**Kick-off: small tracked camera robot**

Building-maintenance crews need to see into places where nobody fits: under raised floors, above suspended ceilings and along cable ducts. We will build them a radio-controlled tracked robot that carries a camera, lights its own way and sends back a live picture.

**Targets**

- It passes through an opening 120 mm wide and 95 mm high, and is no longer than 120 mm.
- It turns round on the spot in a duct 150 mm wide.
- It weighs 600 g at most, because ceiling panels have to carry it.
- It drives over loose screws and cable ties up to 5 mm high.
- It climbs, descends and stands on a 25 degree slope, facing either way.
- It travels at 0.1 m/s on level ground.
- It runs for 40 minutes on one charge, at an average draw of 15 W for everything on board.
- It works in dry, dusty air at 5 to 25 °C.
- It stops driving if the radio signal is lost.

**What it must work with**

- The crews have 2.4 GHz model-radio transmitters and 5.8 GHz analogue video receivers.
- Their chargers take three-cell, 11.1 V lithium-polymer packs. The pack is charged outside the robot and must come out without tools.
- Driving, picture and light are each switched by hand on the robot itself.

**Making it**

We expect to build ten a year. The maker is a one-person model-engineering workshop. It has no moulds or press tools and won't get any for this job. One person must be able to assemble and repair the robot at a bench with hand tools.

## Design

**Fitting a drive between two tracks**

The 120 mm opening and the 150 mm duct fix the plan view, so I start with the tracks. Nobody here can mould a belt. I buy an endless silicone one, 14.6 mm wide, with 22 teeth a row at 9.6 mm pitch. On 12-tooth sprockets, ten pitches are left for the two straight runs, which makes the wheelbase 48 mm and the track 86 mm long. A longer track would stand better on slopes, but the belt decides.

At 500 g the weight is 4.9 N. On 25 degrees the slope pulls with 4.9 x sin 25 = 2.1 N, or 0.02 N m a track at 19 mm radius, before belt drag. The worst sliding case is one track carrying the whole weight and slipping at a friction coefficient of 1: 4.9 N x 19 mm = 0.09 N m.

A standard-size continuous-rotation servo stalls at 0.49 N m, and I allow a third of that, 0.16 N m, for continuous use. It has its gearbox, bearings and motor driver in one case. At 60 rpm it moves 12 x 9.6 = 115 mm of belt a second.

Where do two of them go? One behind the other, their 40.5 mm cases take 81 mm, which is all the room inside an 85 mm chassis. The idlers' axle and the regulator would have no place. Back to back across the front they need only one case length. Each is 26.6 mm deep under its ears, so in a chassis 52 mm wide they end 1.8 mm apart.

With the sprockets outboard of the servo horns, the belts would start 43 mm from the centre and the robot would be 115 mm wide. I sink each horn into a pocket in its sprocket instead. The belts then start at 38.4 mm and the width is 106 mm. This also puts the belt's middle only 8.2 mm beyond the servo's bearing boss.

**When a track jams**

A stalled servo pulls the belt with 0.49 N m / 18.3 mm = 27 N. Both runs can pull on the idler, so it sees 54 N, plus the belt's own stretch. Separate studs in plastic walls would lean under that. One 8 mm hexagon steel bar through both walls keeps the idlers in line, and its hexagon seats stop it turning.

The idlers run on 5 mm shoulder screws that tighten against the bar's steel ends, so no plastic is clamped. The weakest section is the screw's M4 core, 3.1 mm across and 4.7 mm from the load: 54 x 4.7 = 254 N mm, about 85 MPa. Tightening to 1 N m adds about 1,250 N on 8.8 mm², or 140 MPa. Together that is 225 MPa. A class 8.8 screw stands it, since it yields at 640 MPa, so I have to order that class or better. The servo's shaft sees about 27 N, plus the belt's own stretch, 8.2 mm outside its boss. Whether its bearings take that for long is to be tested.

The sprockets are powder-printed PA12. The guide disc and the two staggered tooth rows overhang in both directions, and the powder carries them. The idler's bore is drilled and reamed afterwards.

**Stacking the rest without tipping over**

The energy needed is 15 W x 0.67 h = 10 Wh. An 11.1 V, 1.0 Ah pack holds 11.1 Wh and measures 70 x 35 x 18 mm. I would like it low, behind the servos, but that space is 31 mm long and the axle crosses it. So the pack lies lengthwise on a deck above the servos, and the power board sits over it.

That raises the centre of mass. I estimate that it lies about 35 mm above the ground and 22 mm behind the front axle. The robot then stands on atan(22/35) = 32 degrees nose down and about 36 nose up. Moving mass along the tracks can't give more than atan(24/35) = 34 degrees both ways.

**Shells for ten a year**

Bent aluminium shells are possible without moulds, but they would screen both antennas. Printed PETG lets these stand inside, under the roof, and gives me bosses, ramps and seats in the same piece. Each shell has its own print direction:

- The chassis prints floor down. Its walls are notched from above so that the servos drop in, and the screwed-on ears bridge the notches. Ramps lie under nose and tail.
- The deck carries battery bay, board posts and rear wall. It stands on the rear wall while printing, so the bay rises as a tube. It alone is polycarbonate, because of the transmitter's heat.
- The body prints face down and slides onto the deck's edges from the front.

A closed body would need long leads, plugged in first and folded away blind. I leave its roof open, plug in switches, lamps and camera from above, and close it with a lid. The lid slides under the front brow and takes two rear screws.

The lens stands 12 mm ahead of the face and the lamps 6.1 mm, so the lamps don't shine straight into it. The toggles sit above the right-hand track, and their levers don't reach beyond it.

**Power, leads and heat**

The pack feeds a 3 A fuse and a 9.6 V cut-off, then three toggles. Drive goes to a 6 V, 5 A regulator, the 2.4 GHz receiver and the servos. Picture and light run at the pack's voltage. Each function has its own plug on the board. The servo leads drop through a slot in the deck and run over the servos to the nose, clear of the sprockets. No lead crosses a turning joint.

Air enters under the deck, at the tail and through the battery door, and leaves high in the sides and rear. The 5.8 GHz transmitter makes up to 1.2 W of heat in a small can, so it is bonded to a bent aluminium plate.

**Building and servicing it**

The front and rear inserts go into the chassis first, then regulator and axle. Each side follows in turn: servo inserts, servo, axle clip, idler, horn, drive sprocket and belt. The deck is fitted out on the bench and screwed on, and its leads are plugged in. Then come body, front plugs and lid. The pack slides in last, on a pull ribbon. Its door hooks in at the top and closes with a captive thumb screw, so a change needs no tool. Belts and sprockets come off with the body in place.

**Check against the brief**

- **Opening and length:** met. It is 106 mm wide, 85 high and 104 long, from lens to door, against 120, 95 and 120.
- **Turning:** met. Pivoting about the middle of the tracks, the belt corners sweep a 134 mm circle in the 150 mm duct.
- **Mass:** to be tested. I estimate about 500 g, and the first one gets weighed.
- **5 mm objects:** met for one at a time, with 6.5 mm under the chassis. Several together are to be tested: with the tracks' rear ends raised 5 mm, the nose's lower edge dips to 5.4 mm. With 6 mm under the chassis it would dip to 4.9 mm and could scrape, so I keep the floor down to 2.1 mm thick.
- **25 degree slope:** torque and standing stability are met on paper, with 0.02 of the allowed 0.16 N m a track before belt drag, and 32 degrees. Driving on it nose down is missed until starts and stops are ramped, because a dead stop may tip the robot: 0.115 m/s is worth 0.115² / (2 x 9.81) = 0.7 mm of lift, and tipping takes only 0.3 mm. Grip is to be tested, since the belts need a friction coefficient of 0.47. There is no brake, so gear friction has to hold the robot, which also has to be tested.
- **0.1 m/s:** to be tested. The unloaded speed is 0.115 m/s, which leaves about 0.06 N m a track for drag.
- **40 minutes:** to be tested. A new pack's 11.1 Wh / 15 W gives 44 minutes, but the cut-off leaves some charge unused, and cold or age takes more. The 10 Wh needed are already 90% of it, so I have to find a pack with more charge that fits the bay.
- **Dust and heat:** to be tested. The vents are open and the servos unsealed. I estimate a 30 K rise at a steady 15 W, which at 25 °C just reaches the board's 55 °C alarm. That leaves no margin, so larger vents with a dust mesh have to be worked out before release. The transmitter's plate runs about 30 K hotter still, and at 55 + 30 = 85 °C it would soften posts of PETG. So the deck is printed in polycarbonate, which stands 100 °C but warps more. Its sliding fit in the body is still to be tried, and the heat in the body's own PETG side measured, because that is only 1 mm from the plate. If it softens, the body needs polycarbonate too.
- **Lost signal:** to be tested. The receiver's failsafe must be set to neutral.
- **Radio, chargers, switches and pack change:** met, provided that the receiver is bought to match the crews' transmitters.
- **Making and repair:** no piece made for this robot needs a mould or press tool. Whether one person can build and repair it with hand tools is to be tried on the first one.

The main weakness is tipping. A dead stop while descending a steep slope, or a drop of about the track's radius, can throw the robot onto its lens. That stays open. I have to ask the buyer whether crews can keep it away from such drops; if they can't, it needs longer tracks. Crews must also stop gently when going down. A lost signal stops it abruptly, though, and starting backwards up a slope jolts it the same way. So a ramp module between receiver and servos must spread every start and stop by radio over 0.3 s: that is 0.115 / 0.3 = 0.4 m/s², and tipping on 25 degrees takes 9.81 x (22/35 x cos 25 - sin 25) = 1.4 m/s². It can't soften the stop when the cut-off takes its power away, and that can tip the robot as any dead stop can. So the board must have the module stop the tracks before it cuts, which is to be tested on the slope. The cut-off also guards the pack as a whole, not each cell, so the charger has to balance the cells. A cell drained too far can catch fire when it is charged, so the balance plug must go into a socket on the power board, whose buzzer then warns once any cell falls to 10.5 / 3 = 3.5 V and whose cut-off trips at 9.6 / 3 = 3.2 V.

Gentle starts and stops, and a guard on each cell, are both missed so far. For the ramp module I still have to find a place, and a way for its leads to receiver, servos and power board. For the cells I have to work out the board's circuit, and a second socket behind the hatch that leaves fingers room at both plugs. The model that follows has neither, and I won't release the robot until both are in.

design.py (build123d, millimetres) builds the pieces and their assembly, and ends with product, the parts list, where each made piece names the folder of its shop programs. Its other words: bodies: what moves as one, the first standing still; joins: how the copies of a body hold; joints: a tree, each at 0 in the pose drawn; holds_by: the pair that keeps a setting, or hand, or load; flexible: thin and springy; couples: gears, screws, belts and cables; rolls: how it runs on the floor; cables: drawn only; order: each copy with the way it comes from, and how far; show: about six seconds of the product at work; along: threaded on before the wire is fixed; yearly: how many are made in a year; spec: the ratings, loads, sizes and flows of such a product; turn: leaves its place by turning; drives: what moves each axis. Part 1 of 2:

FILE: design.py
"""Z is up, the white face lies at y = 0 and the robot drives toward -y. Its left side is +x."""
import math

from build123d import *


SIDES = (1, -1)  # left, right
PLAY, LEAD_IN = 0.3, 0.4  # between printed pieces, and at the mouths of their holes

# Screws and heat-set inserts
M3_CLEAR, M3_INSERT, M3_DEPTH = 3.4, 4, 5.5
M25_INSERT, M25_DEPTH = 3.5, 5.5
M2_CLEAR, M2_INSERT, M2_DEPTH = 2.2, 3, 4.5
BOSS_D, BOSS_L, M3_HEAD_ROOM = 8, 7, 6.2

# Tracks: 22-tooth silicone belts on 12-tooth sprockets
WIDTH, BELT_W, BELT_T, DRIVE_Y = 106, 14.6, 1.5, 19.5
WHEELBASE, BELT_TEETH, TEETH = 48, 22, 12
SPROCKET_D, SPROCKET_W, BAND_W, RECESS_D = 35, 13.4, 8.2, 21.6
RING_D, ROOT_D, TOOTH_W, TOOTH_R, TOOTH_BEVEL, DISC_T = 25.4, 28.4, 3.4, 1, 1.5, 1.2
LUG_BASE, LUG_TIP, LUG_H, GUIDE_GROOVE = 5.2, 3.2, 3, 1.6  # the belt's inner teeth
CROWN_W, CROWN_H, LIP_W, LIP_H = 3.5, 1.8, 1.6, 1.6
TRACK_X = (WIDTH - BELT_W) / 2
AXLE_Z = SPROCKET_D / 2 + BELT_T
IDLER_Y = DRIVE_Y + WHEELBASE

# Body
BODY_W, BODY_Z0, BODY_Z1, ROOF_R, FACE_EDGE = 72, 29.5, 85, 0.8, 0.3
BODY_L, WALL = 87, 2
INNER_X, ROOF_Z, BACK_Y = BODY_W / 2 - WALL, BODY_Z1 - WALL, BODY_L - WALL
FACE_SCREW_X, FACE_SCREW_Z = 21, 33
RAIL_W, RAIL_T = 1.5, 1.6
RIB_H, RIB_L, RIB_TAPER = 6.4, 43, 18

# Roof lid and the ledges that it slides on
LID_Y, LID_LAND, LID_SLIDE, LID_RIB, LEDGE_W, LEDGE_H, LEDGE_T = 9, 0.4, 3, 1.2, 4.5, 3, 1.6
ROOF_SCREW_X, ROOF_SCREW_Z, FLANGE_Z = 14, 78.5, 75.2
TIE_W, TIE_BRIDGE, TIE_Y = 4, 4, BODY_L - BOSS_L - PLAY
GROOVE_X = INNER_X - LEDGE_W + LEDGE_T

# Chassis
CHASSIS_W, CHASSIS_Z0, NOSE_RISE, NOSE_RUN = 52, 6.5, 6, 8
CHASSIS_Z1, CHASSIS_WALL, FLOOR_T, POST_W, EAR_POST_Z, SERVO_PLAY = 31, 2.4, 2.1, 8.6, 28, 0.5
NOSE_WALL, BULKHEAD_T, TAIL_RAMP = 1.6, 1.6, 8  # the tail stays inside the tracks' sweep
CHASSIS_X, FLOOR_Z = CHASSIS_W / 2, CHASSIS_Z0 + FLOOR_T
REAR_SCREW_Z = 26
REAR_SCREWS = ((FACE_SCREW_X, BACK_Y, REAR_SCREW_Z), (ROOF_SCREW_X, BODY_L, ROOF_SCREW_Z))  # mouths of their inserts

# Standard-size servo: 40.5 x 20 case, open holes of 4.4 on 48 x 10, 25-tooth spline
SERVO_L, SERVO_W, SERVO_DEEP, SERVO_HEAD, SERVO_AXIS = 40.5, 20, 26.6, 9, 10.25
SERVO_HOLES, SERVO_ROW, EAR_L, EAR_W, EAR_T, EAR_HOLE, EAR_SLOT = 48, 10, 54.5, 18.6, 2.5, 4.4, 2.8
GROMMET_D, GROMMET_RIM, EYELET_D, EYELET_BORE, EYELET_RIM_D, EYELET_RIM = 6.6, 1.5, 3.2, 2.6, 6, 0.3
BOOT_SIZE, BOOT_RISE = (5.5, 3, 4), 3.5  # the lead's strain relief, and its middle above the case's bottom
SPLINE_D, SPLINE_ROOT, SPLINE_TEETH, SPLINE_Z0, SPLINE_Z1, JOURNAL_D = 5.9, 5.4, 25, 10, 13.8, 6
SERVO_SEAMS = (-22, -5)
GROMMET_L = EAR_T + 2 * GROMMET_RIM
SERVO_X = CHASSIS_X + GROMMET_RIM
SERVO_MID = SERVO_L / 2 - SERVO_AXIS
SERVO_Y = DRIVE_Y + SERVO_MID
NOTCH_Y0, NOTCH_Y1 = (SERVO_Y + way * (SERVO_L + SERVO_PLAY) / 2 for way in (-1, 1))
EAR_HOLES = [(SERVO_Y + i * SERVO_HOLES / 2, AXLE_Z + j * SERVO_ROW / 2) for i in (-1, 1) for j in (-1, 1)]

# Round 25-tooth horn, 4 x M3 on a 14 circle
HORN_D, HORN_T, HORN_HUB_D, HORN_HUB_L, HORN_PCD, HORN_FLOOR = 20, 3, 9, 2, 14, 1.7
HORN_X = SERVO_X + SPLINE_Z1 + HORN_FLOOR
DRIVE_WEB = 3

# Idler axle: a hexagon bar through both chassis walls, with a shoulder screw 5 x 8, M4 in each end
AXLE_L, AXLE_AF, AXLE_PLAY, AXLE_END_D, AXLE_CONE = 82, 8, 0.2, 7.6, 30
TAP_D, TAP_PITCH, TAP_DRILL, TAP_DEPTH, DRILL_DEPTH, DRILL_POINT, TAP_MOUTH = 4, 0.7, 3.3, 8, 10.5, 118, 4.2
SHOULDER_D, SHOULDER_L, BOLT_THREAD, BOLT_HEAD_D, BOLT_HEAD_H = 5, 8, 6, 9, 4
HUB_D, HUB_BORE, END_PLAY, IDLER_WEB = 10, 5.1, 0.4, 2.4
STUB_D, STUB_X = 14, 29
CLIP_GROOVE, CLIP_SLOT, CLIP_D, CLIP_T, CLIP_MOUTH = 7, 0.95, 14, 0.9, 6  # DIN 6799-7
CLIP_X, SHOULDER_X = STUB_X + AXLE_PLAY, AXLE_L / 2
HUB_Z = SHOULDER_X + SHOULDER_L / 2 - TRACK_X

# Sealed 18 mm "eagle eye" lamps, on M10 x 1 lamp thread
LAMP_X, LAMP_Z = 21.5, 71
LAMP_D, LAMP_RIM_D, LAMP_H, LAMP_COLLAR, LAMP_EDGE = 18, 14, 5.5, 2.5, 0.4
POCKET_D, POCKET_FLOOR = 11.2, 1.3
STEM_D, STEM_PITCH, STEM_L, STEM_BORE, STEM_LEAD, WIRE_CONE = 10, 1, 9, 3, 0.7, 8.4
LAMP_NUT_AF, LAMP_NUT_H, TRAP_WALL = 12, 3, 1.2
LED_BOARD_D, LED_BOARD_T, LED_PADS, OPTIC_D, OPTIC_H = 11, 1, 6.6, 11.1, 3

# Board camera: 32 square, holes on 28, M12 x 0.5 lens
CAMERA_Z, LENS_D, LENS_OUT, LENS_HEAD = 49.5, 14, 12, 6
CAMERA_Y, CAMERA_W, CAMERA_HOLES, CAMERA_BOSS, HOLDER_H, LENS_THREAD, LOCK_RING_T = 6, 32, 28, 6, 10, 12, 1.5
CAMERA_PLUG = (8, 12, 6.6)  # across, up and behind
CAMERA_SCREWS = [(i * CAMERA_HOLES / 2, CAMERA_Z + j * CAMERA_HOLES / 2) for i in (-1, 1) for j in (-1, 1)]

# Miniature toggles, M6 x 0.75 bush: drive, video, light from below
SWITCH_Y, SWITCH_Z0, SWITCH_PITCH, SWITCH_HOLE = 15, 42.5, 10, 6.4
BUSH_D, BUSH_OUT, PIVOT_OUT, LEVER_L, THROW = 6, 6.8, 3.5, 13.5, 12
SWITCH_BODY, TAG_L, TAG_PITCH = (7.9, 13, 9.6), 4, 4.7
LOCK_WASHER_T, SWITCH_NUT_AF, SWITCH_NUT_H = 0.4, 8, 1.6
SWITCHES = [(SWITCH_Z0 + k * SWITCH_PITCH, lean) for k, lean in enumerate((THROW, -THROW, THROW))]

# Deck and battery bay. The bay takes packs from 69 to 72 long, and up to 37 x 20 when they have swollen
DECK_T, BAY_WALL, BAY_X, BAY_Y, BAY_PLAY = 2, 1.6, 3, 11.7, 3
PACK_W, PACK_L, PACK_H = 35, 70, 18
PAD_W, PAD_H, PAD_T, PAD_SQUEEZE, PAD_PITCH, PAD_Z, FOAM_R = 12, 9, 8, 2, 25, 39, 1
RIBBON_W, RIBBON_T, RIBBON_LAP, RIBBON_OUT, RIBBON_GROOVE = 12, 0.3, 20, 3.5, (14, 0.4)
DECK_X, DECK_Z = INNER_X - PLAY, CHASSIS_Z1 + DECK_T
BAY_W, BAY_H = PACK_W + BAY_PLAY, PACK_H + BAY_PLAY
PACK_Y0 = BAY_Y + RIBBON_T
PACK_Y1 = PACK_Y0 + PACK_L
BAY_SIDE, BAY_Z = BAY_X - BAY_W / 2 - BAY_WALL, DECK_Z + BAY_H
SHELF_X, SHELF_Z = 2 * BAY_X - BAY_SIDE, BAY_Z + BAY_WALL
HATCH_W, HATCH_Z, APRON_Z, APRON_R = 44, 73, 18, 3
PARK_W, PARK_H, PARK_L, PARK_WALL, PARK_STEP, PARK_SHIFT = 5.6, 13, 10, 1.2, 1, 0.2  # pocket for the pack's balance plug
SLOT_X, SLOT_Y0, SLOT_Y1 = CHASSIS_WALL - CHASSIS_X, 58, 78  # for the leads that go down into the chassis

# Cooling: air comes in under the deck, at the tail and through the door, and leaves under the roof
VENT_W, VENT_PITCH = 2, 3.6
VENT_X, VENT_L, VENTS, VENT_ROWS = 29, 6, 4, (44, 72)
SIDE_VENT_Y, SIDE_VENT_Z, SIDE_VENT_L, SIDE_VENT_STEP, SIDE_VENTS = 50, 74, 18, 21, (3, 3)
TAIL_VENT_X, TAIL_VENT_Z, TAIL_VENT_L, TAIL_VENTS = 12, 24.5, 9, 3
DOOR_VENT_X, DOOR_VENT_L, DOOR_VENTS, DOOR_VENT_ROWS = 11, 14, 3, (50, 65)
BAY_VENT_Y, BAY_VENT_L, BAY_VENTS = 36, 26, 7
INLET_X, INLET_Y, INLET_W, INLET_L, INLET_STEP = 29.2, 68, 4.4, 13, 15

# Battery door: hollow for the pack's leads, hooked in at the top and shut by a thumb screw DIN 653 M3
DOOR_W, DOOR_Z0, DOOR_Z1, DOOR_DEEP, DOOR_WALL, DOOR_R, DOOR_EDGE = 50, 31, 74.8, 5, 1.6, 2, 0.6
DOOR_SCREW_Z, DOOR_EAR, DOOR_SEAT, HOOK_W, HOOK_T, HOOK_LAP, HOOK_TIP, HOOK_PLAY = 23, 10, 2.5, 18, 2, 1.6, 0.8, 0.2
KNOB_D, KNOB_H, KNOB_FLUTES, KNOB_THREAD, RETAINER_D, RETAINER_T = 12, 2.5, 30, 6, 6, 0.5
DOOR_FLOOR, PAD_Y = BODY_L + DOOR_DEEP - DOOR_WALL, PACK_Y1 - PAD_SQUEEZE + PAD_T

# Radio, video link and regulator
TAPE_L, TAPE_W, TAPE_T = 26, 14, 1
RECEIVER_SIZE, RECEIVER_Y, RECEIVER_Z = (18, 30, 8), 39, 44
SERVO_PLUG, PIN_PITCH, CHANNELS, CHANNEL_PITCH, PLUG_IN = (2.5, 14, 7.6), 2.54, 4, 3, 5
REGULATOR_SIZE, REGULATOR_Y = (32, 19, 9), NOTCH_Y1 + BULKHEAD_T + TAPE_T
AERIAL_X, AERIAL_Y, AERIAL_TOP = 28.5, 78, ROOF_Z - LEDGE_H - 1  # both aerials stand under the plastic roof
SENDER_SIZE, SENDER_Y, SENDER_Z, CRADLE_W = (7, 22, 17), 72, 52, 3
SMA_D, SMA_L, SMA_HOLE, SMA_GRIP, ANTENNA_D = 6.35, 10.5, 7, 4.5, 9
TUBE_D, TUBE_BORE, TUBE_Z, TUBE_GRIP, AERIAL_HOLE = 3.2, 1.8, 58, 6, 2
SPREADER_Y0, SPREADER_Y1, SPREADER_Z0, SPREADER_Z1, SPREADER_T, SPREADER_R = 14, 68, 35.5, 69, 1, 2
FOOT_Y1, FOOT_Z, FOOT_W, FOOT_R, RELIEF_W, RELIEF_Z = 50, 37, 7.8, 1, 2, 40
FOOT_SCREW_X, FOOT_SCREWS, FOOT_HOLE = 27, (20, 44), 2.6
SPREADER_X, TAIL_Y = AERIAL_X + SENDER_SIZE[0] / 2, SENDER_Y + SENDER_SIZE[1] / 2
RECEIVER_X = BAY_SIDE - TAPE_T
CHANNEL_X, CHANNEL_Y = RECEIVER_X - RECEIVER_SIZE[2] / 2, RECEIVER_Y + RECEIVER_SIZE[1] / 2 - PLUG_IN
CHANNEL_Z = [RECEIVER_Z + (k - (CHANNELS - 1) / 2) * CHANNEL_PITCH for k in range(CHANNELS)]  # left servo, right servo, the regulator's two leads

# Power board
BOARD_W, BOARD_L, BOARD_T, BOARD_R, BOARD_HOLES = 44, 50, 1.6, 2, (35, 43)
BOARD_X, BOARD_Y, BOARD_Z, BOARD_POST = BAY_X, 43, 60, 6
TONGUE_W, TONGUE_L, TONGUE_POST = 15, 5, 3  # it carries the battery's socket clear of the board's edge
BOARD_TOP = BOARD_Z + BOARD_T
BOARD_SCREWS = [(i * BOARD_HOLES[0] / 2, j * BOARD_HOLES[1] / 2) for i in (-1, 1) for j in (-1, 1)]
# JST series: pitch, length beyond the pins, depth, offset from the pins, height, mated height, pin, hole
XH = (2.5, 4.9, 5.75, -0.525, 7, 9.8, 0.64, 1)
PH = (2, 3.9, 4.5, -0.55, 6, 8, 0.5, 0.75)
SOCKET_WALL, SOCKET_FLOOR, PIN_TAIL, PLUG_GRIP = 0.7, 1.5, 3.4, 0.03
XT_PITCH, XT_W, XT_H, XT_BACK, XT_MOUTH, XT_NOSE, XT_GRIP, XT_CUP, XT_HOLE = 5, 10.2, 5.2, 4.1, 13.1, 6, 6.5, 2.5, 1.9
XT_EARS, XT_EAR_Y, XT_EAR_HOLE = 11, 10, 1
# Sockets: middle of the pin row on the board, and its turn
BATTERY_SOCKET = (-BOARD_X, BOARD_L / 2 + TONGUE_L + 1 - XT_MOUTH, 0)  # amid the hatch, with a finger's room on each side
SWITCH_SOCKETS = [(-17.5, v, -90) for v in (3, -5.6, -14.2)]  # drive, video, light
REGULATOR_SOCKET = (-17.5, 12.8, -90)
VIDEO_SOCKETS = [(18, v, 90) for v in (0, 10)]  # camera, transmitter
LAMP_SOCKETS = [(u, -21, 0) for u in (-2, -10)]  # left, right
BALANCE_PLUG = (BAY_SIDE - PARK_W / 2, BODY_L - PARK_L, BAY_Z - PARK_H / 2)  # middle of its pocket's floor

UP = (Align.CENTER, Align.CENTER, Align.MIN)
DOWN = (Align.CENTER, Align.CENTER, Align.MAX)
FORWARD, REARWARD = Rot(90, 0, 0), Rot(-90, 0, 0)


def outboard(side):
    return Rot(0, 90 * side, 0)


def on_axle(side, x, y):
    return Pos(side * x, y, AXLE_Z) * outboard(side)


def on_switch(z, out=0):
    return Pos(-BODY_W / 2 - out, SWITCH_Y, z) * outboard(-1)


def on_lamp(side, out):
    return Pos(side * LAMP_X, -out, LAMP_Z) * FORWARD


def on_board(u, v, turn=0):
    return Pos(BOARD_X + u, BOARD_Y + v, BOARD_TOP) * Rot(0, 0, turn)


def across(y):
    """The plane at y, seen from the front: sketch in x and z, extrude toward the front."""
    return Plane.XZ.offset(-y)


def span(u0, u1, v0, v1):
    """A rectangle between two pairs of bounds, for the open sketch."""
    return Pos((u0 + u1) / 2, (v0 + v1) / 2) * Face.make_rect(abs(u1 - u0), abs(v1 - v0))


def turned(*profile):
    """A solid of revolution about z, from (radius, z) corners."""
    with BuildPart() as part:
        with BuildSketch(Plane.XZ) as section:
            Polygon(*profile, align=None)
        revolve(section.sketch, Axis.Z)
    return part.part


# ---------------------------------------------------------------- printed pieces

def tail_vents():
    """Upright slots through the chassis' tail and the apron over it."""
    with BuildSketch(across(BODY_L)) as slots:
        with Locations([(side * TAIL_VENT_X, TAIL_VENT_Z) for side in SIDES]):
            with GridLocations(VENT_PITCH, 1, TAIL_VENTS, 1):
                SlotOverall(TAIL_VENT_L, VENT_W, rotation=90)
    return slots.sketch


def make_chassis():
    """The green tub. The servos drop into its side walls and, screwed in, brace them; the idlers' axle passes through two stubs."""
    inner_x, nose_z, post_z = CHASSIS_X - CHASSIS_WALL, BODY_Z0 - PLAY, FACE_SCREW_Z + BOSS_D / 2
    nose = ((WALL, nose_z), (0, nose_z), (0, CHASSIS_Z0 + NOSE_RISE), (NOSE_RUN, CHASSIS_Z0))
    tail = ((BACK_Y - TAIL_RAMP, CHASSIS_Z0), (BACK_Y, CHASSIS_Z0 + TAIL_RAMP), (BACK_Y, CHASSIS_Z1))
    with BuildPart() as part:
        with BuildSketch(Plane.YZ):  # side view, with a ramp under nose and tail
            Polygon((WALL, CHASSIS_Z1), *nose, *tail, align=None)
        extrude(amount=CHASSIS_X, both=True)
        with BuildSketch(Plane.YZ):  # room inside; the thin nose leaves room for the servos' leads
            back, ramp = BACK_Y - CHASSIS_WALL, TAIL_RAMP - FLOOR_T / 2
            Polygon((NOSE_WALL, CHASSIS_Z1), (NOSE_WALL, FLOOR_Z + NOSE_RISE), (NOTCH_Y0, FLOOR_Z),
                    (back - ramp, FLOOR_Z), (back, FLOOR_Z + ramp), (back, CHASSIS_Z1), align=None)
        extrude(amount=inner_x, both=True, mode=Mode.SUBTRACT)
        with BuildSketch(Plane.YZ.offset(CHASSIS_X)):  # posts: face screw and front ear; rear ear; rear screw
            Polygon(*nose, (NOTCH_Y0, CHASSIS_Z0), (NOTCH_Y0, post_z), (WALL, post_z), align=None)
            add(span(NOTCH_Y1, NOTCH_Y1 + BOSS_L, FLOOR_Z, EAR_POST_Z))
            Polygon(*tail, (BACK_Y - TAIL_RAMP, CHASSIS_Z1), align=None)
        left_posts = extrude(amount=-POST_W)
        with BuildSketch(Plane.YZ.offset(CHASSIS_X)):  # stub for the axle
            with Locations((IDLER_Y, AXLE_Z)):
                Circle(STUB_D / 2)
            add(span(IDLER_Y - STUB_D / 2, IDLER_Y + STUB_D / 2, CHASSIS_Z0, AXLE_Z))
        left_stub = extrude(amount=STUB_X - CHASSIS_X)
        mirror([left_posts, left_stub], Plane.YZ)
        with BuildSketch(across(NOTCH_Y1)):  # bulkhead: ties the walls and carries the regulator
            add(span(-CHASSIS_X, CHASSIS_X, FLOOR_Z, EAR_POST_Z))
        extrude(amount=-BULKHEAD_T)
        with BuildSketch(Plane.YZ):  # servo notches
            add(span(NOTCH_Y0, NOTCH_Y1, FLOOR_Z, CHASSIS_Z1))
            with Locations((NOTCH_Y0, post_z), (NOTCH_Y1, CHASSIS_Z1)):  # lead-ins
                RegularPolygon(2 * LEAD_IN, 4)
        extrude(amount=CHASSIS_X, both=True, mode=Mode.SUBTRACT)
        with BuildSketch(Plane.YZ):  # the axle's seats keep it from turning
            with Locations((IDLER_Y, AXLE_Z)):
                RegularPolygon((AXLE_AF + AXLE_PLAY) / 2, 6, major_radius=False)
        extrude(amount=STUB_X, both=True, mode=Mode.SUBTRACT)
        stub_ends = part.faces().sort_by(Axis.X)
        chamfer([edge for end in (stub_ends[0], stub_ends[-1]) for edge in end.inner_wires()[0].edges()], LEAD_IN)
        for side in SIDES:
            with Locations([Pos(side * CHASSIS_X, y, z) * outboard(side) for y, z in EAR_HOLES]):
                CounterSinkHole(M25_INSERT / 2, M25_INSERT / 2 + PLAY, M25_DEPTH, 90)
            with Locations(Pos(side * FACE_SCREW_X, WALL, FACE_SCREW_Z) * FORWARD, Pos(side * FACE_SCREW_X, BACK_Y, REAR_SCREW_Z) * REARWARD):
                CounterSinkHole(M3_INSERT / 2, M3_INSERT / 2 + PLAY, M3_DEPTH, 90)
        with BuildSketch(across(BACK_Y)):  # takes the deck's door boss
            with Locations((0, CHASSIS_Z1)):
                SlotCenterToCenter(2 * (CHASSIS_Z1 - DOOR_SCREW_Z), BOSS_D + 2 * PLAY, rotation=90)
        extrude(amount=CHASSIS_WALL, mode=Mode.SUBTRACT)
        extrude(tail_vents(), WALL + CHASSIS_WALL, mode=Mode.SUBTRACT)
    return part.part


def make_body():
    """The white hood: face, brow and sides. It slides onto the deck from the front, and its leads are plugged in through the open roof."""
    with BuildPart() as part:
        with BuildSketch(across(0)) as outline:
            add(span(-BODY_W / 2, BODY_W / 2, BODY_Z0, BODY_Z1))
            fillet(outline.vertices().group_by(Axis.Y)[-1], ROOF_R)
        extrude(amount=-BODY_L)
        chamfer(part.faces().sort_by(Axis.Y)[0].edges(), FACE_EDGE)
        with BuildSketch(across(WALL)):
            add(span(-INNER_X, INNER_X, BODY_Z0, ROOF_Z))
        extrude(amount=-BODY_L, mode=Mode.SUBTRACT)
        with BuildSketch(Plane.YZ):  # opening for the lid, undercut at the brow
            Polygon((LID_Y, BODY_Z1), (LID_Y, BODY_Z1 - LID_LAND), (LID_Y - WALL + LID_LAND, ROOF_Z), (BODY_L, ROOF_Z), (BODY_L, BODY_Z1), align=None)
        extrude(amount=INNER_X, both=True, mode=Mode.SUBTRACT)
        with BuildSketch(across(WALL)):  # ledges, grooved for the lid's ribs
            for side in SIDES:
                add(span(side * INNER_X, side * (INNER_X - LEDGE_W), ROOF_Z - LEDGE_H, ROOF_Z))
                add(span(side * INNER_X, side * GROOVE_X, ROOF_Z - LEDGE_H + LEDGE_T, ROOF_Z), mode=Mode.SUBTRACT)
        extrude(amount=-(BACK_Y - WALL - PLAY))
        with BuildSketch(Plane.XY.offset(ROOF_Z - LEDGE_H)):  # tie between the ledges; 45 degree gussets carry it as it is printed
            ledge_x, front = INNER_X - LEDGE_W, TIE_Y - TIE_W
            Polygon((0, TIE_Y), (0, front), (TIE_BRIDGE / 2, front), (ledge_x, front + TIE_BRIDGE / 2 - ledge_x), (ledge_x, TIE_Y), align=None)
            mirror(about=Plane.YZ)
        extrude(amount=LEDGE_T)
        with BuildSketch(Plane.YZ):  # air outlets
            with Locations((SIDE_VENT_Y, SIDE_VENT_Z)):
                with GridLocations(SIDE_VENT_STEP, VENT_PITCH, *SIDE_VENTS):
                    SlotOverall(SIDE_VENT_L, VENT_W)
        extrude(amount=BODY_W / 2, both=True, mode=Mode.SUBTRACT)
        with BuildSketch(across(WALL)):  # rails under and over the deck's edges
            for side in SIDES:
                add(span(side * INNER_X, side * (INNER_X - RAIL_W), BODY_Z0, CHASSIS_Z1 - PLAY))
                add(span(side * INNER_X, side * (INNER_X - RAIL_W), DECK_Z + PLAY, DECK_Z + PLAY + RAIL_T))
        extrude(amount=-(BACK_Y - WALL - PLAY))
        mouths = part.edges().filter_by(Axis.X).filter_by_position(Axis.Y, BACK_Y - 2 * PLAY, BACK_Y)
        chamfer(mouths.filter_by_position(Axis.Z, CHASSIS_Z1 - 2 * PLAY, DECK_Z + 2 * PLAY), 2 * LEAD_IN)
        for k in range(len(SWITCHES) + 1):  # ribs: brace the wall at the toggles and keep these from turning
            with BuildSketch(Plane.XY.offset(SWITCH_Z0 + (k - 0.5) * SWITCH_PITCH)):
                with Locations((-INNER_X, WALL)):
                    Polygon((0, 0), (RIB_H, 0), (RIB_H, RIB_L - RIB_TAPER), (0, RIB_L), align=None)
            extrude(amount=(SWITCH_PITCH - SWITCH_BODY[0]) / 2 - PLAY, both=True)
        with BuildSketch(across(WALL)):  # traps for the lamp nuts
            with Locations([(side * LAMP_X, LAMP_Z) for side in SIDES]):
                RegularPolygon((LAMP_NUT_AF + PLAY) / 2 + TRAP_WALL, 6, major_radius=False)
                RegularPolygon((LAMP_NUT_AF + PLAY) / 2, 6, major_radius=False, mode=Mode.SUBTRACT)
        extrude(amount=-LAMP_NUT_H)
        with BuildSketch(across(WALL)):  # camera bosses
            with Locations(CAMERA_SCREWS):
                Circle(CAMERA_BOSS / 2)
        extrude(amount=WALL - CAMERA_Y)
        with BuildSketch(across(0)):  # lens, lamps and face screws
            with Locations((0, CAMERA_Z)):
                Circle(LENS_D / 2 + PLAY)
            with Locations([(side * LAMP_X, LAMP_Z) for side in SIDES]):
                Circle((STEM_D + PLAY) / 2)
            with Locations([(side * FACE_SCREW_X, FACE_SCREW_Z) for side in SIDES]):
                Circle(M3_CLEAR / 2)
        extrude(amount=-WALL, mode=Mode.SUBTRACT)
        with Locations([Pos(x, CAMERA_Y, z) * REARWARD for x, z in CAMERA_SCREWS]):
            CounterSinkHole(M2_INSERT / 2, M2_INSERT / 2 + PLAY, M2_DEPTH, 90)
        with Locations([on_switch(z) for z, _ in SWITCHES]):
            Hole(SWITCH_HOLE / 2, WALL)
    return part.part


def make_roof_lid():
    """Slides forward under the body's brow. Its ribs tie the side walls together, and its flange is screwed to the rear wall."""
    tip = LID_Y - WALL + LID_LAND + 2 * PLAY
    with BuildPart() as part:
        with BuildSketch(Plane.YZ):
            Polygon((tip, ROOF_Z), (BODY_L, ROOF_Z), (BODY_L, BODY_Z1), (tip + WALL - LID_LAND, BODY_Z1), (tip, ROOF_Z + LID_LAND), align=None)
        extrude(amount=DECK_X, both=True)
        with BuildSketch(Plane.XY.offset(ROOF_Z)):
            add([span(side * DECK_X, side * (GROOVE_X + PLAY), LID_Y + LID_SLIDE, BACK_Y - LID_SLIDE - PLAY) for side in SIDES])
        extrude(amount=-LID_RIB)
        chamfer(part.faces().filter_by(Plane.XY).group_by(Axis.Z)[0].edges().filter_by(Axis.Y), LEAD_IN)
        with BuildSketch(across(BODY_L)) as flange:
            add(span(-DOOR_W / 2, DOOR_W / 2, FLANGE_Z, BODY_Z1))
            fillet(flange.vertices().group_by(Axis.Y)[0], DOOR_R)
            with Locations([(side * ROOF_SCREW_X, ROOF_SCREW_Z) for side in SIDES]):
                Circle(M3_CLEAR / 2, mode=Mode.SUBTRACT)
        extrude(amount=-WALL)
    return part.part


def ramped_post(x, y, z0, z1, width):
    """A square post with a 45 degree ramp behind it, which carries it as the deck is printed."""
    half, rise = BOARD_POST / 2, z1 - z0
    with BuildPart() as part:
        with BuildSketch(Plane.YZ.offset(x)) as section:
            with Locations((y, z0)):
                Polygon((-half, 0), (half + rise, 0), (half, rise), (-half, rise), align=None)
        extrude(section.sketch, width / 2, both=True)
    return part.part


def make_deck():
    """Lid of the chassis, battery bay, board shelf and rear wall in one print."""
    bosses = [(0, DOOR_SCREW_Z), *[(side * ROOF_SCREW_X, ROOF_SCREW_Z) for side in SIDES]]
    sender_y0, sender_z0 = SENDER_Y - SENDER_SIZE[1] / 2, SENDER_Z - SENDER_SIZE[2]
    with BuildPart() as part:
        with BuildSketch(across(BODY_L)) as wall:  # rear wall, with an apron over the chassis
            add(span(-DECK_X, DECK_X, BODY_Z0, ROOF_Z - PLAY))
            add(span(-CHASSIS_X, CHASSIS_X, APRON_Z, BODY_Z0))
            fillet(wall.vertices().group_by(Axis.Y)[0], APRON_R)
            with Locations([(side * VENT_X, z) for side in SIDES for z in VENT_ROWS]):
                with GridLocations(1, VENT_PITCH, 1, VENTS):
                    SlotOverall(VENT_L, VENT_W, mode=Mode.SUBTRACT)
            with Locations([(side * FACE_SCREW_X, REAR_SCREW_Z) for side in SIDES]):
                Circle(M3_CLEAR / 2, mode=Mode.SUBTRACT)
            add(span(-HATCH_W / 2, HATCH_W / 2, SHELF_Z, HATCH_Z), mode=Mode.SUBTRACT)  # hatch to the battery's plug
        extrude(amount=WALL)
        extrude(tail_vents(), WALL, mode=Mode.SUBTRACT)
        with BuildSketch(Plane.YZ):  # slope for the door's hook
            Polygon((BACK_Y, HATCH_Z), (BACK_Y + HOOK_LAP, HATCH_Z), (BACK_Y, HATCH_Z + HOOK_LAP), align=None)
        extrude(amount=HOOK_W / 2 + PLAY, both=True, mode=Mode.SUBTRACT)
        with BuildSketch(Plane.XY.offset(CHASSIS_Z1)):  # deck plate; its fork takes the chassis' front posts and the camera
            add(span(-DECK_X, DECK_X, WALL + PLAY, BACK_Y))
            add(span(-CHASSIS_X - PLAY, CHASSIS_X + PLAY, 0, NOTCH_Y0 + PLAY), mode=Mode.SUBTRACT)
            add(span(SLOT_X, BAY_SIDE, SLOT_Y0, SLOT_Y1), mode=Mode.SUBTRACT)
            with Locations((0, INLET_Y)):  # air inlets, where the deck stands out over the chassis
                with GridLocations(2 * INLET_X, INLET_STEP, 2, 2):
                    RectangleRounded(INLET_W, INLET_L, VENT_W / 2, mode=Mode.SUBTRACT)
        extrude(amount=DECK_T)
        with BuildSketch(across(BACK_Y)):  # bay
            add(span(BAY_SIDE, SHELF_X, DECK_Z, SHELF_Z))
        extrude(amount=BACK_Y - BAY_Y + BAY_WALL)
        with BuildSketch(across(BODY_L)):  # its room, with a groove for the pull ribbon
            add(span(BAY_X - BAY_W / 2, BAY_X + BAY_W / 2, DECK_Z, BAY_Z))
            add(span(BAY_X - RIBBON_GROOVE[0] / 2, BAY_X + RIBBON_GROOVE[0] / 2, DECK_Z - RIBBON_GROOVE[1], DECK_Z))
        extrude(amount=BODY_L - BAY_Y, mode=Mode.SUBTRACT)
        with BuildSketch(Plane.XY.offset(BAY_Z)):  # the air that has passed the pack rises to the board's thermistor
            with Locations((BAY_X, BAY_VENT_Y)):
                with GridLocations(VENT_PITCH, 1, BAY_VENTS, 1):
                    SlotOverall(BAY_VENT_L, VENT_W, rotation=90)
        extrude(amount=BAY_WALL, mode=Mode.SUBTRACT)
        with BuildSketch(across(BACK_Y)):  # pocket for the balance plug
            add(span(BAY_SIDE - PARK_W - PARK_WALL, BAY_SIDE, BAY_Z - PARK_H - PARK_WALL, SHELF_Z))
        extrude(amount=PARK_L + PARK_WALL - WALL)
        with BuildSketch(Plane.YZ.offset(BAY_SIDE)):  # the plug's nose lies on the step in its floor
            with Locations((BODY_L - PARK_L, BAY_Z - PARK_H)):
                Polygon((0, PARK_STEP), (PARK_L / 2, PARK_STEP), (PARK_L / 2 + PARK_STEP, 0), (PARK_L, 0), (PARK_L, PARK_H), (0, PARK_H), align=None)
        extrude(amount=-PARK_W, mode=Mode.SUBTRACT)
        with BuildSketch(across(BACK_Y)):  # cradle: the transmitter lies between a ledge and a wing
            add(span(SHELF_X, SHELF_X + CRADLE_W, DECK_Z, sender_z0 - PLAY))
            add(span(SHELF_X, SPREADER_X - PLAY, SENDER_Z + PLAY, SENDER_Z + PLAY + BAY_WALL))
        extrude(amount=BACK_Y - sender_y0)
        with BuildSketch(Plane.XY.offset(SENDER_Z + PLAY)):
            with Locations((AERIAL_X, AERIAL_Y)):  # the SMA socket slides in from the side; the mouth flares at 45 degrees
                Circle(SMA_HOLE / 2)
                flare = SMA_HOLE / 2 * math.sqrt(0.5)
                Polygon((-flare, -flare), (SMA_HOLE / 2, -2 * flare - SMA_HOLE / 2), (SMA_HOLE / 2, SMA_HOLE / 2), (0, SMA_HOLE / 2), align=None)
        extrude(amount=BAY_WALL, mode=Mode.SUBTRACT)
        add([ramped_post(BOARD_X + u, BOARD_Y + v, SHELF_Z, BOARD_Z, BOARD_POST) for u, v in BOARD_SCREWS])
        add(ramped_post(0, BOARD_Y + BOARD_L / 2, SHELF_Z, BOARD_Z, TONGUE_POST))
        add([ramped_post(FOOT_SCREW_X, y, DECK_Z, FOOT_Z, 2 * (FOOT_SCREW_X - SHELF_X)) for y in FOOT_SCREWS])
        with Locations([(BOARD_X + u, BOARD_Y + v, BOARD_Z) for u, v in BOARD_SCREWS] + [(FOOT_SCREW_X, y, FOOT_Z) for y in FOOT_SCREWS]):
            CounterSinkHole(M2_INSERT / 2, M2_INSERT / 2 + PLAY, M2_DEPTH, 90)
        with BuildSketch(across(BACK_Y)):  # bosses for the door and the lid
            with Locations(bosses):
                Circle(BOSS_D / 2)
        extrude(amount=BOSS_L - WALL)
        with Locations([Pos(x, BODY_L, z) * REARWARD for x, z in bosses]):
            CounterSinkHole(M3_INSERT / 2, M3_INSERT / 2 + PLAY, M3_DEPTH, 90)
        with BuildSketch(Plane.XY.offset(TUBE_Z - WALL)):  # socket for the aerial tube
            with Locations((-AERIAL_X, AERIAL_Y)):
                Circle(TUBE_D)
            add(span(-AERIAL_X - TUBE_D, -AERIAL_X + TUBE_D, AERIAL_Y, BACK_Y))
        extrude(amount=WALL + TUBE_GRIP)
        with Locations((-AERIAL_X, AERIAL_Y, TUBE_Z + TUBE_GRIP)):
            CounterBoreHole(AERIAL_HOLE / 2, (TUBE_D + PLAY) / 2, TUBE_GRIP, WALL + TUBE_GRIP)
    return part.part


def make_battery_door():
    """Covers battery and plugs, and goes on one way only. x toward the robot's right, y up from the floor, z outward."""
    floor, hook_y = DOOR_DEEP - DOOR_WALL, HATCH_Z - HOOK_PLAY
    with BuildPart() as part:
        with BuildSketch() as outline:
            add(span(-DOOR_W / 2, DOOR_W / 2, DOOR_Z0, DOOR_Z1))
            fillet(outline.vertices(), DOOR_R)
        extrude(amount=DOOR_DEEP)
        chamfer(part.faces().sort_by(Axis.Z)[-1].edges(), DOOR_EDGE)
        with BuildSketch():  # room for the leads
            add(span(DOOR_WALL - DOOR_W / 2, DOOR_W / 2 - DOOR_WALL, DOOR_Z0 + DOOR_WALL, DOOR_Z1 - DOOR_WALL))
        extrude(amount=floor, mode=Mode.SUBTRACT)
        with BuildSketch():
            with Locations([(side * DOOR_VENT_X, z) for side in SIDES for z in DOOR_VENT_ROWS]):
                with GridLocations(1, VENT_PITCH, 1, DOOR_VENTS):
                    SlotOverall(DOOR_VENT_L, VENT_W)
        extrude(amount=DOOR_DEEP, mode=Mode.SUBTRACT)
        with BuildSketch(Plane.XY.offset(floor)):  # lands for the pads
            with Locations([(side * PAD_PITCH / 2 - BAY_X, PAD_Z) for side in SIDES]):
                RectangleRounded(PAD_W, PAD_H, FOAM_R)
        extrude(amount=PAD_Y - DOOR_FLOOR)
        with BuildSketch(Plane.YZ):  # hook
            Polygon((DOOR_Z1 - DOOR_WALL, floor), (hook_y - HOOK_T, floor), (hook_y - HOOK_T, -WALL - HOOK_TIP), (hook_y + HOOK_LAP, -WALL - HOOK_TIP),
                    (hook_y + HOOK_LAP, -WALL), (hook_y, HOOK_LAP - WALL), (hook_y, 0), (DOOR_Z1 - DOOR_WALL, 0), align=None)
        extrude(amount=HOOK_W / 2, both=True)
        with BuildSketch():  # ear
            with Locations((0, DOOR_SCREW_Z)):
                Circle(DOOR_EAR / 2)
            add(span(-DOOR_EAR / 2, DOOR_EAR / 2, DOOR_SCREW_Z, DOOR_Z0))
        extrude(amount=DOOR_SEAT)
        with Locations(Pos(0, DOOR_SCREW_Z) * Rot(180, 0, 0)):  # its recess holds the ring that keeps the screw captive
            CounterBoreHole(M3_CLEAR / 2, RETAINER_D / 2 + PLAY, RETAINER_T + PLAY, DOOR_SEAT)
    return part.part


def sprocket_rim():
    """Two staggered rows of teeth beside a guide disc; z points outboard."""
    tip = SPROCKET_D / 2
    with BuildPart() as part:
        for way, phase in ((1, 0), (-1, 180 / TEETH)):
            with BuildSketch():
                Circle(ROOT_D / 2)
                with PolarLocations(tip - TOOTH_W, TEETH, phase):
                    RectangleRounded(2 * TOOTH_W, TOOTH_W, TOOTH_R)
            extrude(amount=way * BAND_W / 2)
        add(turned((0, -BAND_W / 2), (tip - TOOTH_BEVEL, -BAND_W / 2), (tip + TOOTH_R, 0), (tip - TOOTH_BEVEL, BAND_W / 2), (0, BAND_W / 2)),
            mode=Mode.INTERSECT)  # bevelled ends
        Cylinder(tip, DISC_T)
        Cylinder(RING_D / 2, SPROCKET_W)
    return part.part


def make_drive_sprocket():
    """Centred on the horn by its inboard pocket and screwed to it."""
    seat = HORN_X - TRACK_X
    with BuildPart() as part:
        add(sprocket_rim())
        with Locations((0, 0, seat)):
            Cylinder((HORN_D + PLAY) / 2, SPROCKET_W, align=DOWN, mode=Mode.SUBTRACT)
        with Locations((0, 0, seat + DRIVE_WEB)):
            Cylinder(RECESS_D / 2, SPROCKET_W, align=UP, mode=Mode.SUBTRACT)
            Hole(M3_HEAD_ROOM / 2)  # passes the horn's screw
            with PolarLocations(HORN_PCD / 2, 4):
                Hole(M3_CLEAR / 2)
        chamfer(part.faces().sort_by(Axis.Z)[0].inner_wires()[0].edges(), LEAD_IN)
    return part.part


def make_idler_sprocket():
    """Runs on the shoulder bolt, in a reamed bore."""
    with BuildPart() as part:
        add(sprocket_rim())
        Cylinder(RECESS_D / 2, SPROCKET_W, mode=Mode.SUBTRACT)
        Cylinder(RECESS_D / 2, IDLER_WEB)
        with Locations((0, 0, HUB_Z)):
            Cylinder(HUB_D / 2, SHOULDER_L - END_PLAY)
        Hole(HUB_BORE / 2)
        chamfer(part.edges().filter_by(GeomType.CIRCLE).filter_by(lambda edge: math.isclose(edge.radius, HUB_BORE / 2)), LEAD_IN)
    return part.part


# ---------------------------------------------------------------- turned and cut pieces, and the board

def make_idler_axle():
    """Carries both idlers in line. Each shoulder screw is tightened on its steel end, so that no plastic is clamped; z along it."""
    half, corner = AXLE_L / 2, AXLE_AF / math.sqrt(3)
    cone = (corner + PLAY - AXLE_END_D / 2) * math.tan(math.radians(AXLE_CONE))
    point = TAP_DRILL / 2 / math.tan(math.radians(DRILL_POINT / 2))
    with BuildPart() as part:
        with BuildSketch():
            RegularPolygon(AXLE_AF / 2, 6, major_radius=False)
        extrude(amount=half)
        with BuildSketch(Plane.XZ):  # chamfered end, groove for the clip and tapped hole
            Polygon((AXLE_END_D / 2, half), (corner + PLAY, half - cone), (corner + PLAY, half), align=None)
            add(span(CLIP_GROOVE / 2, corner + PLAY, CLIP_X, CLIP_X + CLIP_SLOT))
            Polygon((0, half), (0, half - DRILL_DEPTH - point), (TAP_DRILL / 2, half - DRILL_DEPTH), (TAP_DRILL / 2, half - TAP_DEPTH),
                    (TAP_D / 2, half - TAP_DEPTH), (TAP_D / 2, half - (TAP_MOUTH - TAP_D) / 2), (TAP_MOUTH / 2, half), align=None)
        revolve(axis=Axis.Z, mode=Mode.SUBTRACT)
        mirror(about=Plane.XY)
    return part.part


def make_heat_spreader():
    """Its foot is screwed to the deck, and its tail is bonded to the video transmitter. x rearward, y up from the floor."""
    foot_top, bend_top, relief_x = FOOT_Z + SPREADER_T, FOOT_Z + SPREADER_T + FOOT_R, FOOT_Y1 + RELIEF_W
    with BuildPart() as part:
        with BuildSketch() as outline:
            Polygon((SPREADER_Y0, bend_top), (FOOT_Y1, bend_top), (FOOT_Y1, RELIEF_Z), (relief_x, RELIEF_Z), (relief_x, SPREADER_Z0), (TAIL_Y, SPREADER_Z0),
                    (TAIL_Y, SENDER_Z), (SPREADER_Y1, SENDER_Z), (SPREADER_Y1, SPREADER_Z1), (SPREADER_Y0, SPREADER_Z1), align=None)
            fillet([corner for corner in outline.vertices() if not bend_top <= corner.Y <= RELIEF_Z], SPREADER_R)
            with Locations((FOOT_Y1 + RELIEF_W / 2, RELIEF_Z)):  # relief beside the bend
                Circle(RELIEF_W / 2, mode=Mode.SUBTRACT)
        extrude(amount=SPREADER_T)
        with BuildSketch(Plane.YZ.offset(SPREADER_Y0)):  # bend and foot
            with Locations((bend_top, -FOOT_R)):
                Circle(FOOT_R + SPREADER_T)
                Circle(FOOT_R, mode=Mode.SUBTRACT)
            add(span(FOOT_Z, bend_top, -FOOT_R, SPREADER_T), mode=Mode.INTERSECT)
            add(span(FOOT_Z, foot_top, -FOOT_W, -FOOT_R))
        extrude(amount=FOOT_Y1 - SPREADER_Y0)
        with Locations([Pos(y, foot_top, FOOT_SCREW_X - SPREADER_X) * REARWARD for y in FOOT_SCREWS]):
            Hole(FOOT_HOLE / 2, SPREADER_T)
    return part.part


def foam(length, width, thickness):
    with BuildPart() as part:
        with BuildSketch():
            RectangleRounded(length, width, FOAM_R)
        extrude(amount=thickness)
    return part.part


def make_battery_pad():
    """Two on the door press the pack against the bay's end, and take up its length's scatter."""
    return foam(PAD_W, PAD_H, PAD_T)


def make_foam_tape():
    """Double-sided, under receiver and regulator."""
    return foam(TAPE_L, TAPE_W, TAPE_T)


def make_power_board():
    """Fuses, deep-discharge cut-off, video filter, alarm for low voltage and heat, and a socket for each function."""
    rows = ((XH, 2, SWITCH_SOCKETS), (XH, 3, [REGULATOR_SOCKET]), (PH, 3, VIDEO_SOCKETS), (PH, 2, LAMP_SOCKETS))
    with BuildPart() as part:
        with BuildSketch() as outline:
            Rectangle(BOARD_W, BOARD_L)
            with Locations((BATTERY_SOCKET[0], BOARD_L / 2)):
                Rectangle(TONGUE_W, 2 * TONGUE_L)
            fillet(outline.vertices(), BOARD_R)
            with Locations(BOARD_SCREWS):
                Circle(M2_CLEAR / 2, mode=Mode.SUBTRACT)
            for series, pins, places in rows:
                with Locations([Location((u, v), turn) for u, v, turn in places]):
                    with GridLocations(series[0], 1, pins, 1):
                        Circle(series[-1] / 2, mode=Mode.SUBTRACT)
            with Locations(BATTERY_SOCKET[:2]):
                with GridLocations(XT_PITCH, 1, 2, 1):
                    Circle(XT_HOLE / 2, mode=Mode.SUBTRACT)
                with Locations([(side * XT_EARS / 2, XT_EAR_Y) for side in SIDES]):
                    Circle(XT_EAR_HOLE / 2, mode=Mode.SUBTRACT)
        extrude(amount=BOARD_T)
    return part.part


# ---------------------------------------------------------------- bought: running gear

def make_track_belt():
    """Endless belt: a crowned back, a lip at each edge and two staggered rows of inner teeth; y along it, z outboard."""
    inside, half = SPROCKET_D / 2, BELT_W / 2
    pitch = 2 * WHEELBASE / (BELT_TEETH - TEETH)

    def along(step, radius):
        """The place so many pitches along the belt; its x points outward."""
        lap, step = divmod(step, BELT_TEETH / 2)
        wrapped = min(step, TEETH / 2)
        return Rot(0, 0, 180 * lap) * Pos(0, WHEELBASE / 2 - (step - wrapped) * pitch) * Rot(0, 0, wrapped * 360 / TEETH) * Pos(radius, 0)

    with BuildSketch(across(WHEELBASE / 2)) as section:
        with BuildLine():
            Polyline((AXLE_Z - CROWN_H, half), (inside - LIP_H, half), (inside - LIP_H, half - LIP_W), (inside, half - LIP_W - 1), (inside, 0))
            RadiusArc((AXLE_Z - CROWN_H, half), (AXLE_Z, half - CROWN_W), (CROWN_W ** 2 + CROWN_H ** 2) / (2 * CROWN_H))
            Line((AXLE_Z, half - CROWN_W), (AXLE_Z, 0))
            mirror(about=Plane.XZ)
        make_face()
    with BuildPart() as part:
        bow = revolve(section.sketch, Axis((0, WHEELBASE / 2, 0), (0, 0, 1)), 180)
        run = extrude(section.sketch, WHEELBASE, dir=(0, -1, 0))
        add([bow, run], rotation=(0, 0, 180))
        for way, phase in ((1, 0.5), (-1, 0)):
            with BuildSketch(Plane.XY.offset(way * GUIDE_GROOVE / 2)):
                with Locations([along(k + phase, inside) for k in range(BELT_TEETH)]):
                    Polygon((0.2, LUG_BASE / 2), (-LUG_H, LUG_TIP / 2), (-LUG_H, -LUG_TIP / 2), (0.2, -LUG_BASE / 2), align=None)
            extrude(amount=way * (half - GUIDE_GROOVE / 2 - LIP_W / 2))
    return part.part


def spline():
    """The 25-tooth servo spline."""
    radii = (SPLINE_D / 2, SPLINE_ROOT / 2)
    return Face(Wire.make_polygon([Vector(radii[k % 2], 0).rotate(Axis.Z, k * 180 / SPLINE_TEETH) for k in range(2 * SPLINE_TEETH)]))


def make_servo_case():
    """Origin on the output axis, under the ears; z along the shaft, y along the case."""
    rear = SERVO_L - SERVO_AXIS
    with BuildPart() as part:
        with BuildSketch(Plane.XY.offset(-SERVO_DEEP)):
            with Locations((0, SERVO_MID)):
                RectangleRounded(SERVO_W, SERVO_L, 1.2)
        extrude(amount=SERVO_DEEP + SERVO_HEAD - 2.5)
        with BuildSketch(Plane.XY.offset(SERVO_HEAD - 2.5)):  # gear cover
            with Locations((0, (rear - 7 - SERVO_AXIS) / 2)):
                SlotOverall(SERVO_L - 7.5, SERVO_W - 1, rotation=90)
        extrude(amount=2.5)
        chamfer(part.faces().sort_by(Axis.Z)[-1].edges(), 0.6)
        with Locations((0, 0, SERVO_HEAD)):  # bearing boss
            Cylinder(6.5, SPLINE_Z0 - SERVO_HEAD, align=UP)
        for z in SERVO_SEAMS:  # the three-piece case
            with BuildSketch(Plane.XY.offset(z)):
                with Locations((0, SERVO_MID)):
                    Rectangle(SERVO_W, SERVO_L)
                    RectangleRounded(SERVO_W - 0.5, SERVO_L - 0.5, 1, mode=Mode.SUBTRACT)
            extrude(amount=0.3, mode=Mode.SUBTRACT)
        with BuildSketch():
            with Locations((0, SERVO_MID)):
                RectangleRounded(EAR_W, EAR_L, 1.5)
                with GridLocations(SERVO_ROW, SERVO_HOLES, 2, 2):
                    Circle(EAR_HOLE / 2, mode=Mode.SUBTRACT)
                with GridLocations(SERVO_ROW, EAR_L, 2, 2):
                    Rectangle(EAR_SLOT, EAR_L - SERVO_HOLES, mode=Mode.SUBTRACT)
        extrude(amount=EAR_T)
        with Locations((0, -SERVO_AXIS, BOOT_RISE - SERVO_DEEP)):  # the lead's boot
            Box(*BOOT_SIZE, align=(Align.CENTER, Align.MAX, Align.CENTER))
        add(turned((0, 0), (JOURNAL_D / 2 + 0.03, 0), (JOURNAL_D / 2 + 0.03, 3), (8, 3), (8, 6.1), (JOURNAL_D / 2 + 0.03, 6.1),
                   (JOURNAL_D / 2 + 0.03, SPLINE_Z0), (0, SPLINE_Z0)), mode=Mode.SUBTRACT)  # bearings and output gear room
    return part.part


def make_servo_grommet():
    """As it sits in the ear; z = 0 bears on the chassis."""
    bore, waist, rim = EYELET_D / 2, EAR_HOLE / 2, GROMMET_D / 2
    return turned((bore, 0), (rim, 0), (rim, GROMMET_RIM), (waist, GROMMET_RIM), (waist, GROMMET_RIM + EAR_T), (rim, GROMMET_RIM + EAR_T),
                  (rim, GROMMET_L), (bore, GROMMET_L))


def make_servo_eyelet():
    """The screw draws it onto the insert, which limits the grommet's squeeze."""
    bore, top = EYELET_BORE / 2, GROMMET_L + EYELET_RIM
    return turned((bore, 0), (EYELET_D / 2, 0), (EYELET_D / 2, GROMMET_L), (EYELET_RIM_D / 2, GROMMET_L), (EYELET_RIM_D / 2, top), (bore, top))


def make_servo_output():
    """Output gear and shaft, with its spline and an M3 hole."""
    with BuildPart() as part:
        with Locations((0, 0, 0.2)):
            Cylinder(JOURNAL_D / 2, SPLINE_Z0 - 0.2, align=UP)
        with Locations((0, 0, 3.05)):
            Cylinder(7.7, 3, align=UP)
        with BuildSketch(Plane.XY.offset(SPLINE_Z0)):
            add(spline())
        extrude(amount=SPLINE_Z1 - SPLINE_Z0)
        with Locations((0, 0, SPLINE_Z1)):
            Hole(1.5, 6)
    return part.part


def make_servo_horn():
    """z = 0 is the face that the sprocket bears on."""
    with BuildPart() as part:
        Cylinder(HORN_D / 2, HORN_T, align=DOWN)
        Cylinder(HORN_HUB_D / 2, HORN_T + HORN_HUB_L, align=DOWN)
        with BuildSketch(Plane.XY.offset(-HORN_FLOOR)):
            add(spline())
        extrude(amount=-HORN_T - HORN_HUB_L, mode=Mode.SUBTRACT)
        Hole(1.6)
        with PolarLocations(HORN_PCD / 2, 4):
            Hole(1.5)
    return part.part


def make_shoulder_bolt():
    """z = 0 is the shoulder's end, which bears on the axle."""
    top, radius = SHOULDER_L + BOLT_HEAD_H, TAP_D / 2
    with BuildPart() as part:
        add(turned((0, -BOLT_THREAD), (radius - 0.5, -BOLT_THREAD), (radius, 0.5 - BOLT_THREAD), (radius, 0), (SHOULDER_D / 2, 0), (SHOULDER_D / 2, SHOULDER_L),
                   (BOLT_HEAD_D / 2, SHOULDER_L), (BOLT_HEAD_D / 2, top - 0.5), (BOLT_HEAD_D / 2 - 0.5, top), (0, top)))
        with BuildSketch(Plane.XY.offset(top)):
            RegularPolygon(1.5, 6, major_radius=False)
        extrude(amount=-2.5, mode=Mode.SUBTRACT)
    return part.part


def make_axle_clip():
    """Open toward +x."""
    with BuildPart() as part:
        with BuildSketch():
            Circle(CLIP_D / 2)
            Circle(CLIP_GROOVE / 2, mode=Mode.SUBTRACT)
            add(span(0, CLIP_D, -CLIP_MOUTH / 2, CLIP_MOUTH / 2), mode=Mode.SUBTRACT)
        extrude(amount=CLIP_T)
    return part.part

# ---------------------------------------------------------------- bought: lamps, camera, switches

def make_lamp_housing():
    """Bezel and heat sink of a lamp. z = 0 bears on the face; the lead is potted in the hollow stem."""
    with BuildPart() as part:
        with BuildSketch(Plane.XZ):
            Polygon((0, -STEM_L), (STEM_D / 2 - STEM_LEAD, -STEM_L), (STEM_D / 2, STEM_LEAD - STEM_L), (STEM_D / 2, 0), (LAMP_D / 2, 0),
                    (LAMP_D / 2, LAMP_COLLAR), (LAMP_RIM_D / 2, LAMP_H), (0, LAMP_H), align=None)
        revolve(axis=Axis.Z)
        with Locations((0, 0, LAMP_H)):
            CounterBoreHole(STEM_BORE / 2, POCKET_D / 2, LAMP_H - POCKET_FLOOR)
        with Locations((0, 0, POCKET_FLOOR)):
            CounterSinkHole(STEM_BORE / 2, WIRE_CONE / 2, STEM_L, 90)
        chamfer(part.faces().sort_by(Axis.Z)[-1].inner_wires()[0].edges(), LAMP_EDGE)
    return part.part


def make_lamp_led():
    """Power LED on a round aluminium-core board, with a solder pad above and below it that its wire comes through."""
    with BuildPart() as part:
        Cylinder(LED_BOARD_D / 2, LED_BOARD_T, align=UP)
        with BuildSketch(Plane.XY.offset(LED_BOARD_T)):
            RectangleRounded(3.4, 3.4, 0.3)
            with GridLocations(1, LED_PADS, 1, 2):
                Circle(1.1)
        extrude(amount=0.5)
        with GridLocations(1, LED_PADS, 1, 2):
            Hole(0.55)
        with Locations((0, 0, LED_BOARD_T + 0.5)):
            Sphere(1.2, arc_size1=0, align=UP)
    return part.part


def make_lamp_optic():
    """Domed lens whose skirt stands on the LED board."""
    radius, skirt = OPTIC_D / 2, OPTIC_D / 2 - 0.8
    with BuildPart() as part:
        with BuildSketch(Plane.XZ):
            with BuildLine():
                Polyline((0, 2), (skirt, 2), (skirt, 0), (radius, 0), (radius, OPTIC_H))
                TangentArc((0, OPTIC_H + 0.8), (radius, OPTIC_H), tangent=(1, 0))
                Line((0, OPTIC_H + 0.8), (0, 2))
            make_face()
        revolve(axis=Axis.Z)
    return part.part


def make_camera():
    """Board, lens holder and plug; z = 0 is the board's front."""
    with BuildPart() as part:
        with BuildSketch():
            RectangleRounded(CAMERA_W, CAMERA_W, 1)
            with GridLocations(CAMERA_HOLES, CAMERA_HOLES, 2, 2):
                Circle(M2_CLEAR / 2, mode=Mode.SUBTRACT)
        extrude(amount=-BOARD_T)
        with BuildSketch():  # holder's foot
            RectangleRounded(17, 17, 1)
            SlotCenterToCenter(20, 4.5, rotation=90)
        extrude(amount=3.5)
        Cylinder(LENS_D / 2, HOLDER_H, align=UP)
        with Locations((0, 0, HOLDER_H)):
            Hole(LENS_THREAD / 2, HOLDER_H - 2)
        with Locations((0, -2, -BOARD_T)):  # processor
            Box(12, 12, 1.4, align=DOWN)
        with Locations((*CAMERA_PLUG[:2], -BOARD_T)):  # plug
            Box(6.5, 4, CAMERA_PLUG[2] - BOARD_T, align=DOWN)
    return part.part


def make_lens_barrel():
    """z = 0 is the front; rings step down to the glass."""
    radius, thread = LENS_D / 2, LENS_THREAD / 2
    return turned((0, -15), (thread, -15), (thread, -LENS_HEAD), (radius, -LENS_HEAD), (radius, -0.4), (radius - 0.4, 0), (5.6, 0), (5.6, -0.5),
                  (4.6, -0.5), (4.2, -1.2), (3.2, -1.2), (2.8, -1.6), (1.7, -1.6), (1.7, -2), (2, -2), (2, -3), (0, -3))


def make_lens_lock_ring():
    """Jams against the holder and keeps the focus."""
    return ring(LENS_THREAD, LENS_D, LOCK_RING_T)


def make_lens_glass():
    with BuildPart() as part:
        with BuildSketch(Plane.XZ):
            with BuildLine():
                Polyline((0, -1.5), (0, -3), (2, -3), (2, -2), (1.7, -2))
                TangentArc((0, -1.5), (1.7, -2), tangent=(1, 0))
            make_face()
        revolve(axis=Axis.Z)
    return part.part


def make_toggle_switch():
    """z = 0 is the outside of the wall; the lever throws along y."""
    with BuildPart() as part:
        with Locations((0, 0, -WALL)):
            Box(*SWITCH_BODY, align=DOWN)
            Cylinder(BUSH_D / 2, WALL + BUSH_OUT, align=UP)
        chamfer(part.faces().sort_by(Axis.Z)[-1].edges(), 0.3)
        with Locations((0, 0, -WALL - SWITCH_BODY[2])):  # solder tags
            with GridLocations(1, TAG_PITCH, 1, 3):
                Box(2, 0.8, TAG_L, align=DOWN)
        with Locations((0, 0, PIVOT_OUT)):  # ball seat and mouth
            Sphere(2.15, mode=Mode.SUBTRACT)
            Cylinder(2.05, BUSH_OUT, align=UP, mode=Mode.SUBTRACT)
    return part.part


def make_toggle_lever():
    """Origin at its pivot."""
    with BuildPart() as part:
        Sphere(2.1)
        Cone(1.2, 1.65, LEVER_L, align=UP)
        fillet(part.faces().sort_by(Axis.Z)[-1].edges(), 1)
    return part.part


# ---------------------------------------------------------------- bought: supply, radio and plugs

def rounded_box(size, radius):
    with BuildPart() as part:
        Box(*size, align=UP)
        fillet(part.edges(), radius)
    return part.part


def make_battery():
    return rounded_box((PACK_W, PACK_L, PACK_H), 1.5)


def make_pull_ribbon():
    """Cloth tape round the pack's front end and along its underside; the tail is folded up inside the door."""
    front, tail = -PACK_L / 2, PACK_L / 2 + RIBBON_OUT
    with BuildPart() as part:
        with BuildSketch(Plane.YZ):
            add(span(front - RIBBON_T, tail + RIBBON_T, -RIBBON_T, PACK_H + RIBBON_T))
            add(span(front, tail, 0, PACK_H), mode=Mode.SUBTRACT)
            add(span(front + RIBBON_LAP, tail, PACK_H, PACK_H + RIBBON_T), mode=Mode.SUBTRACT)
        extrude(amount=RIBBON_W / 2, both=True)
    return part.part


def make_regulator():
    return rounded_box(REGULATOR_SIZE, 1.5)


def make_receiver():
    """Lies on z = 0; four of its channels take plugs at the +y end."""
    with BuildPart() as part:
        add(rounded_box(RECEIVER_SIZE, 0.6))
        with Locations((0, RECEIVER_SIZE[1] / 2 - PLUG_IN, RECEIVER_SIZE[2] / 2)):
            with GridLocations(CHANNEL_PITCH, 1, CHANNELS, 1):
                Box(*(size - PLUG_GRIP for size in SERVO_PLUG), align=(Align.CENTER, Align.MIN, Align.CENTER), mode=Mode.SUBTRACT)
    return part.part
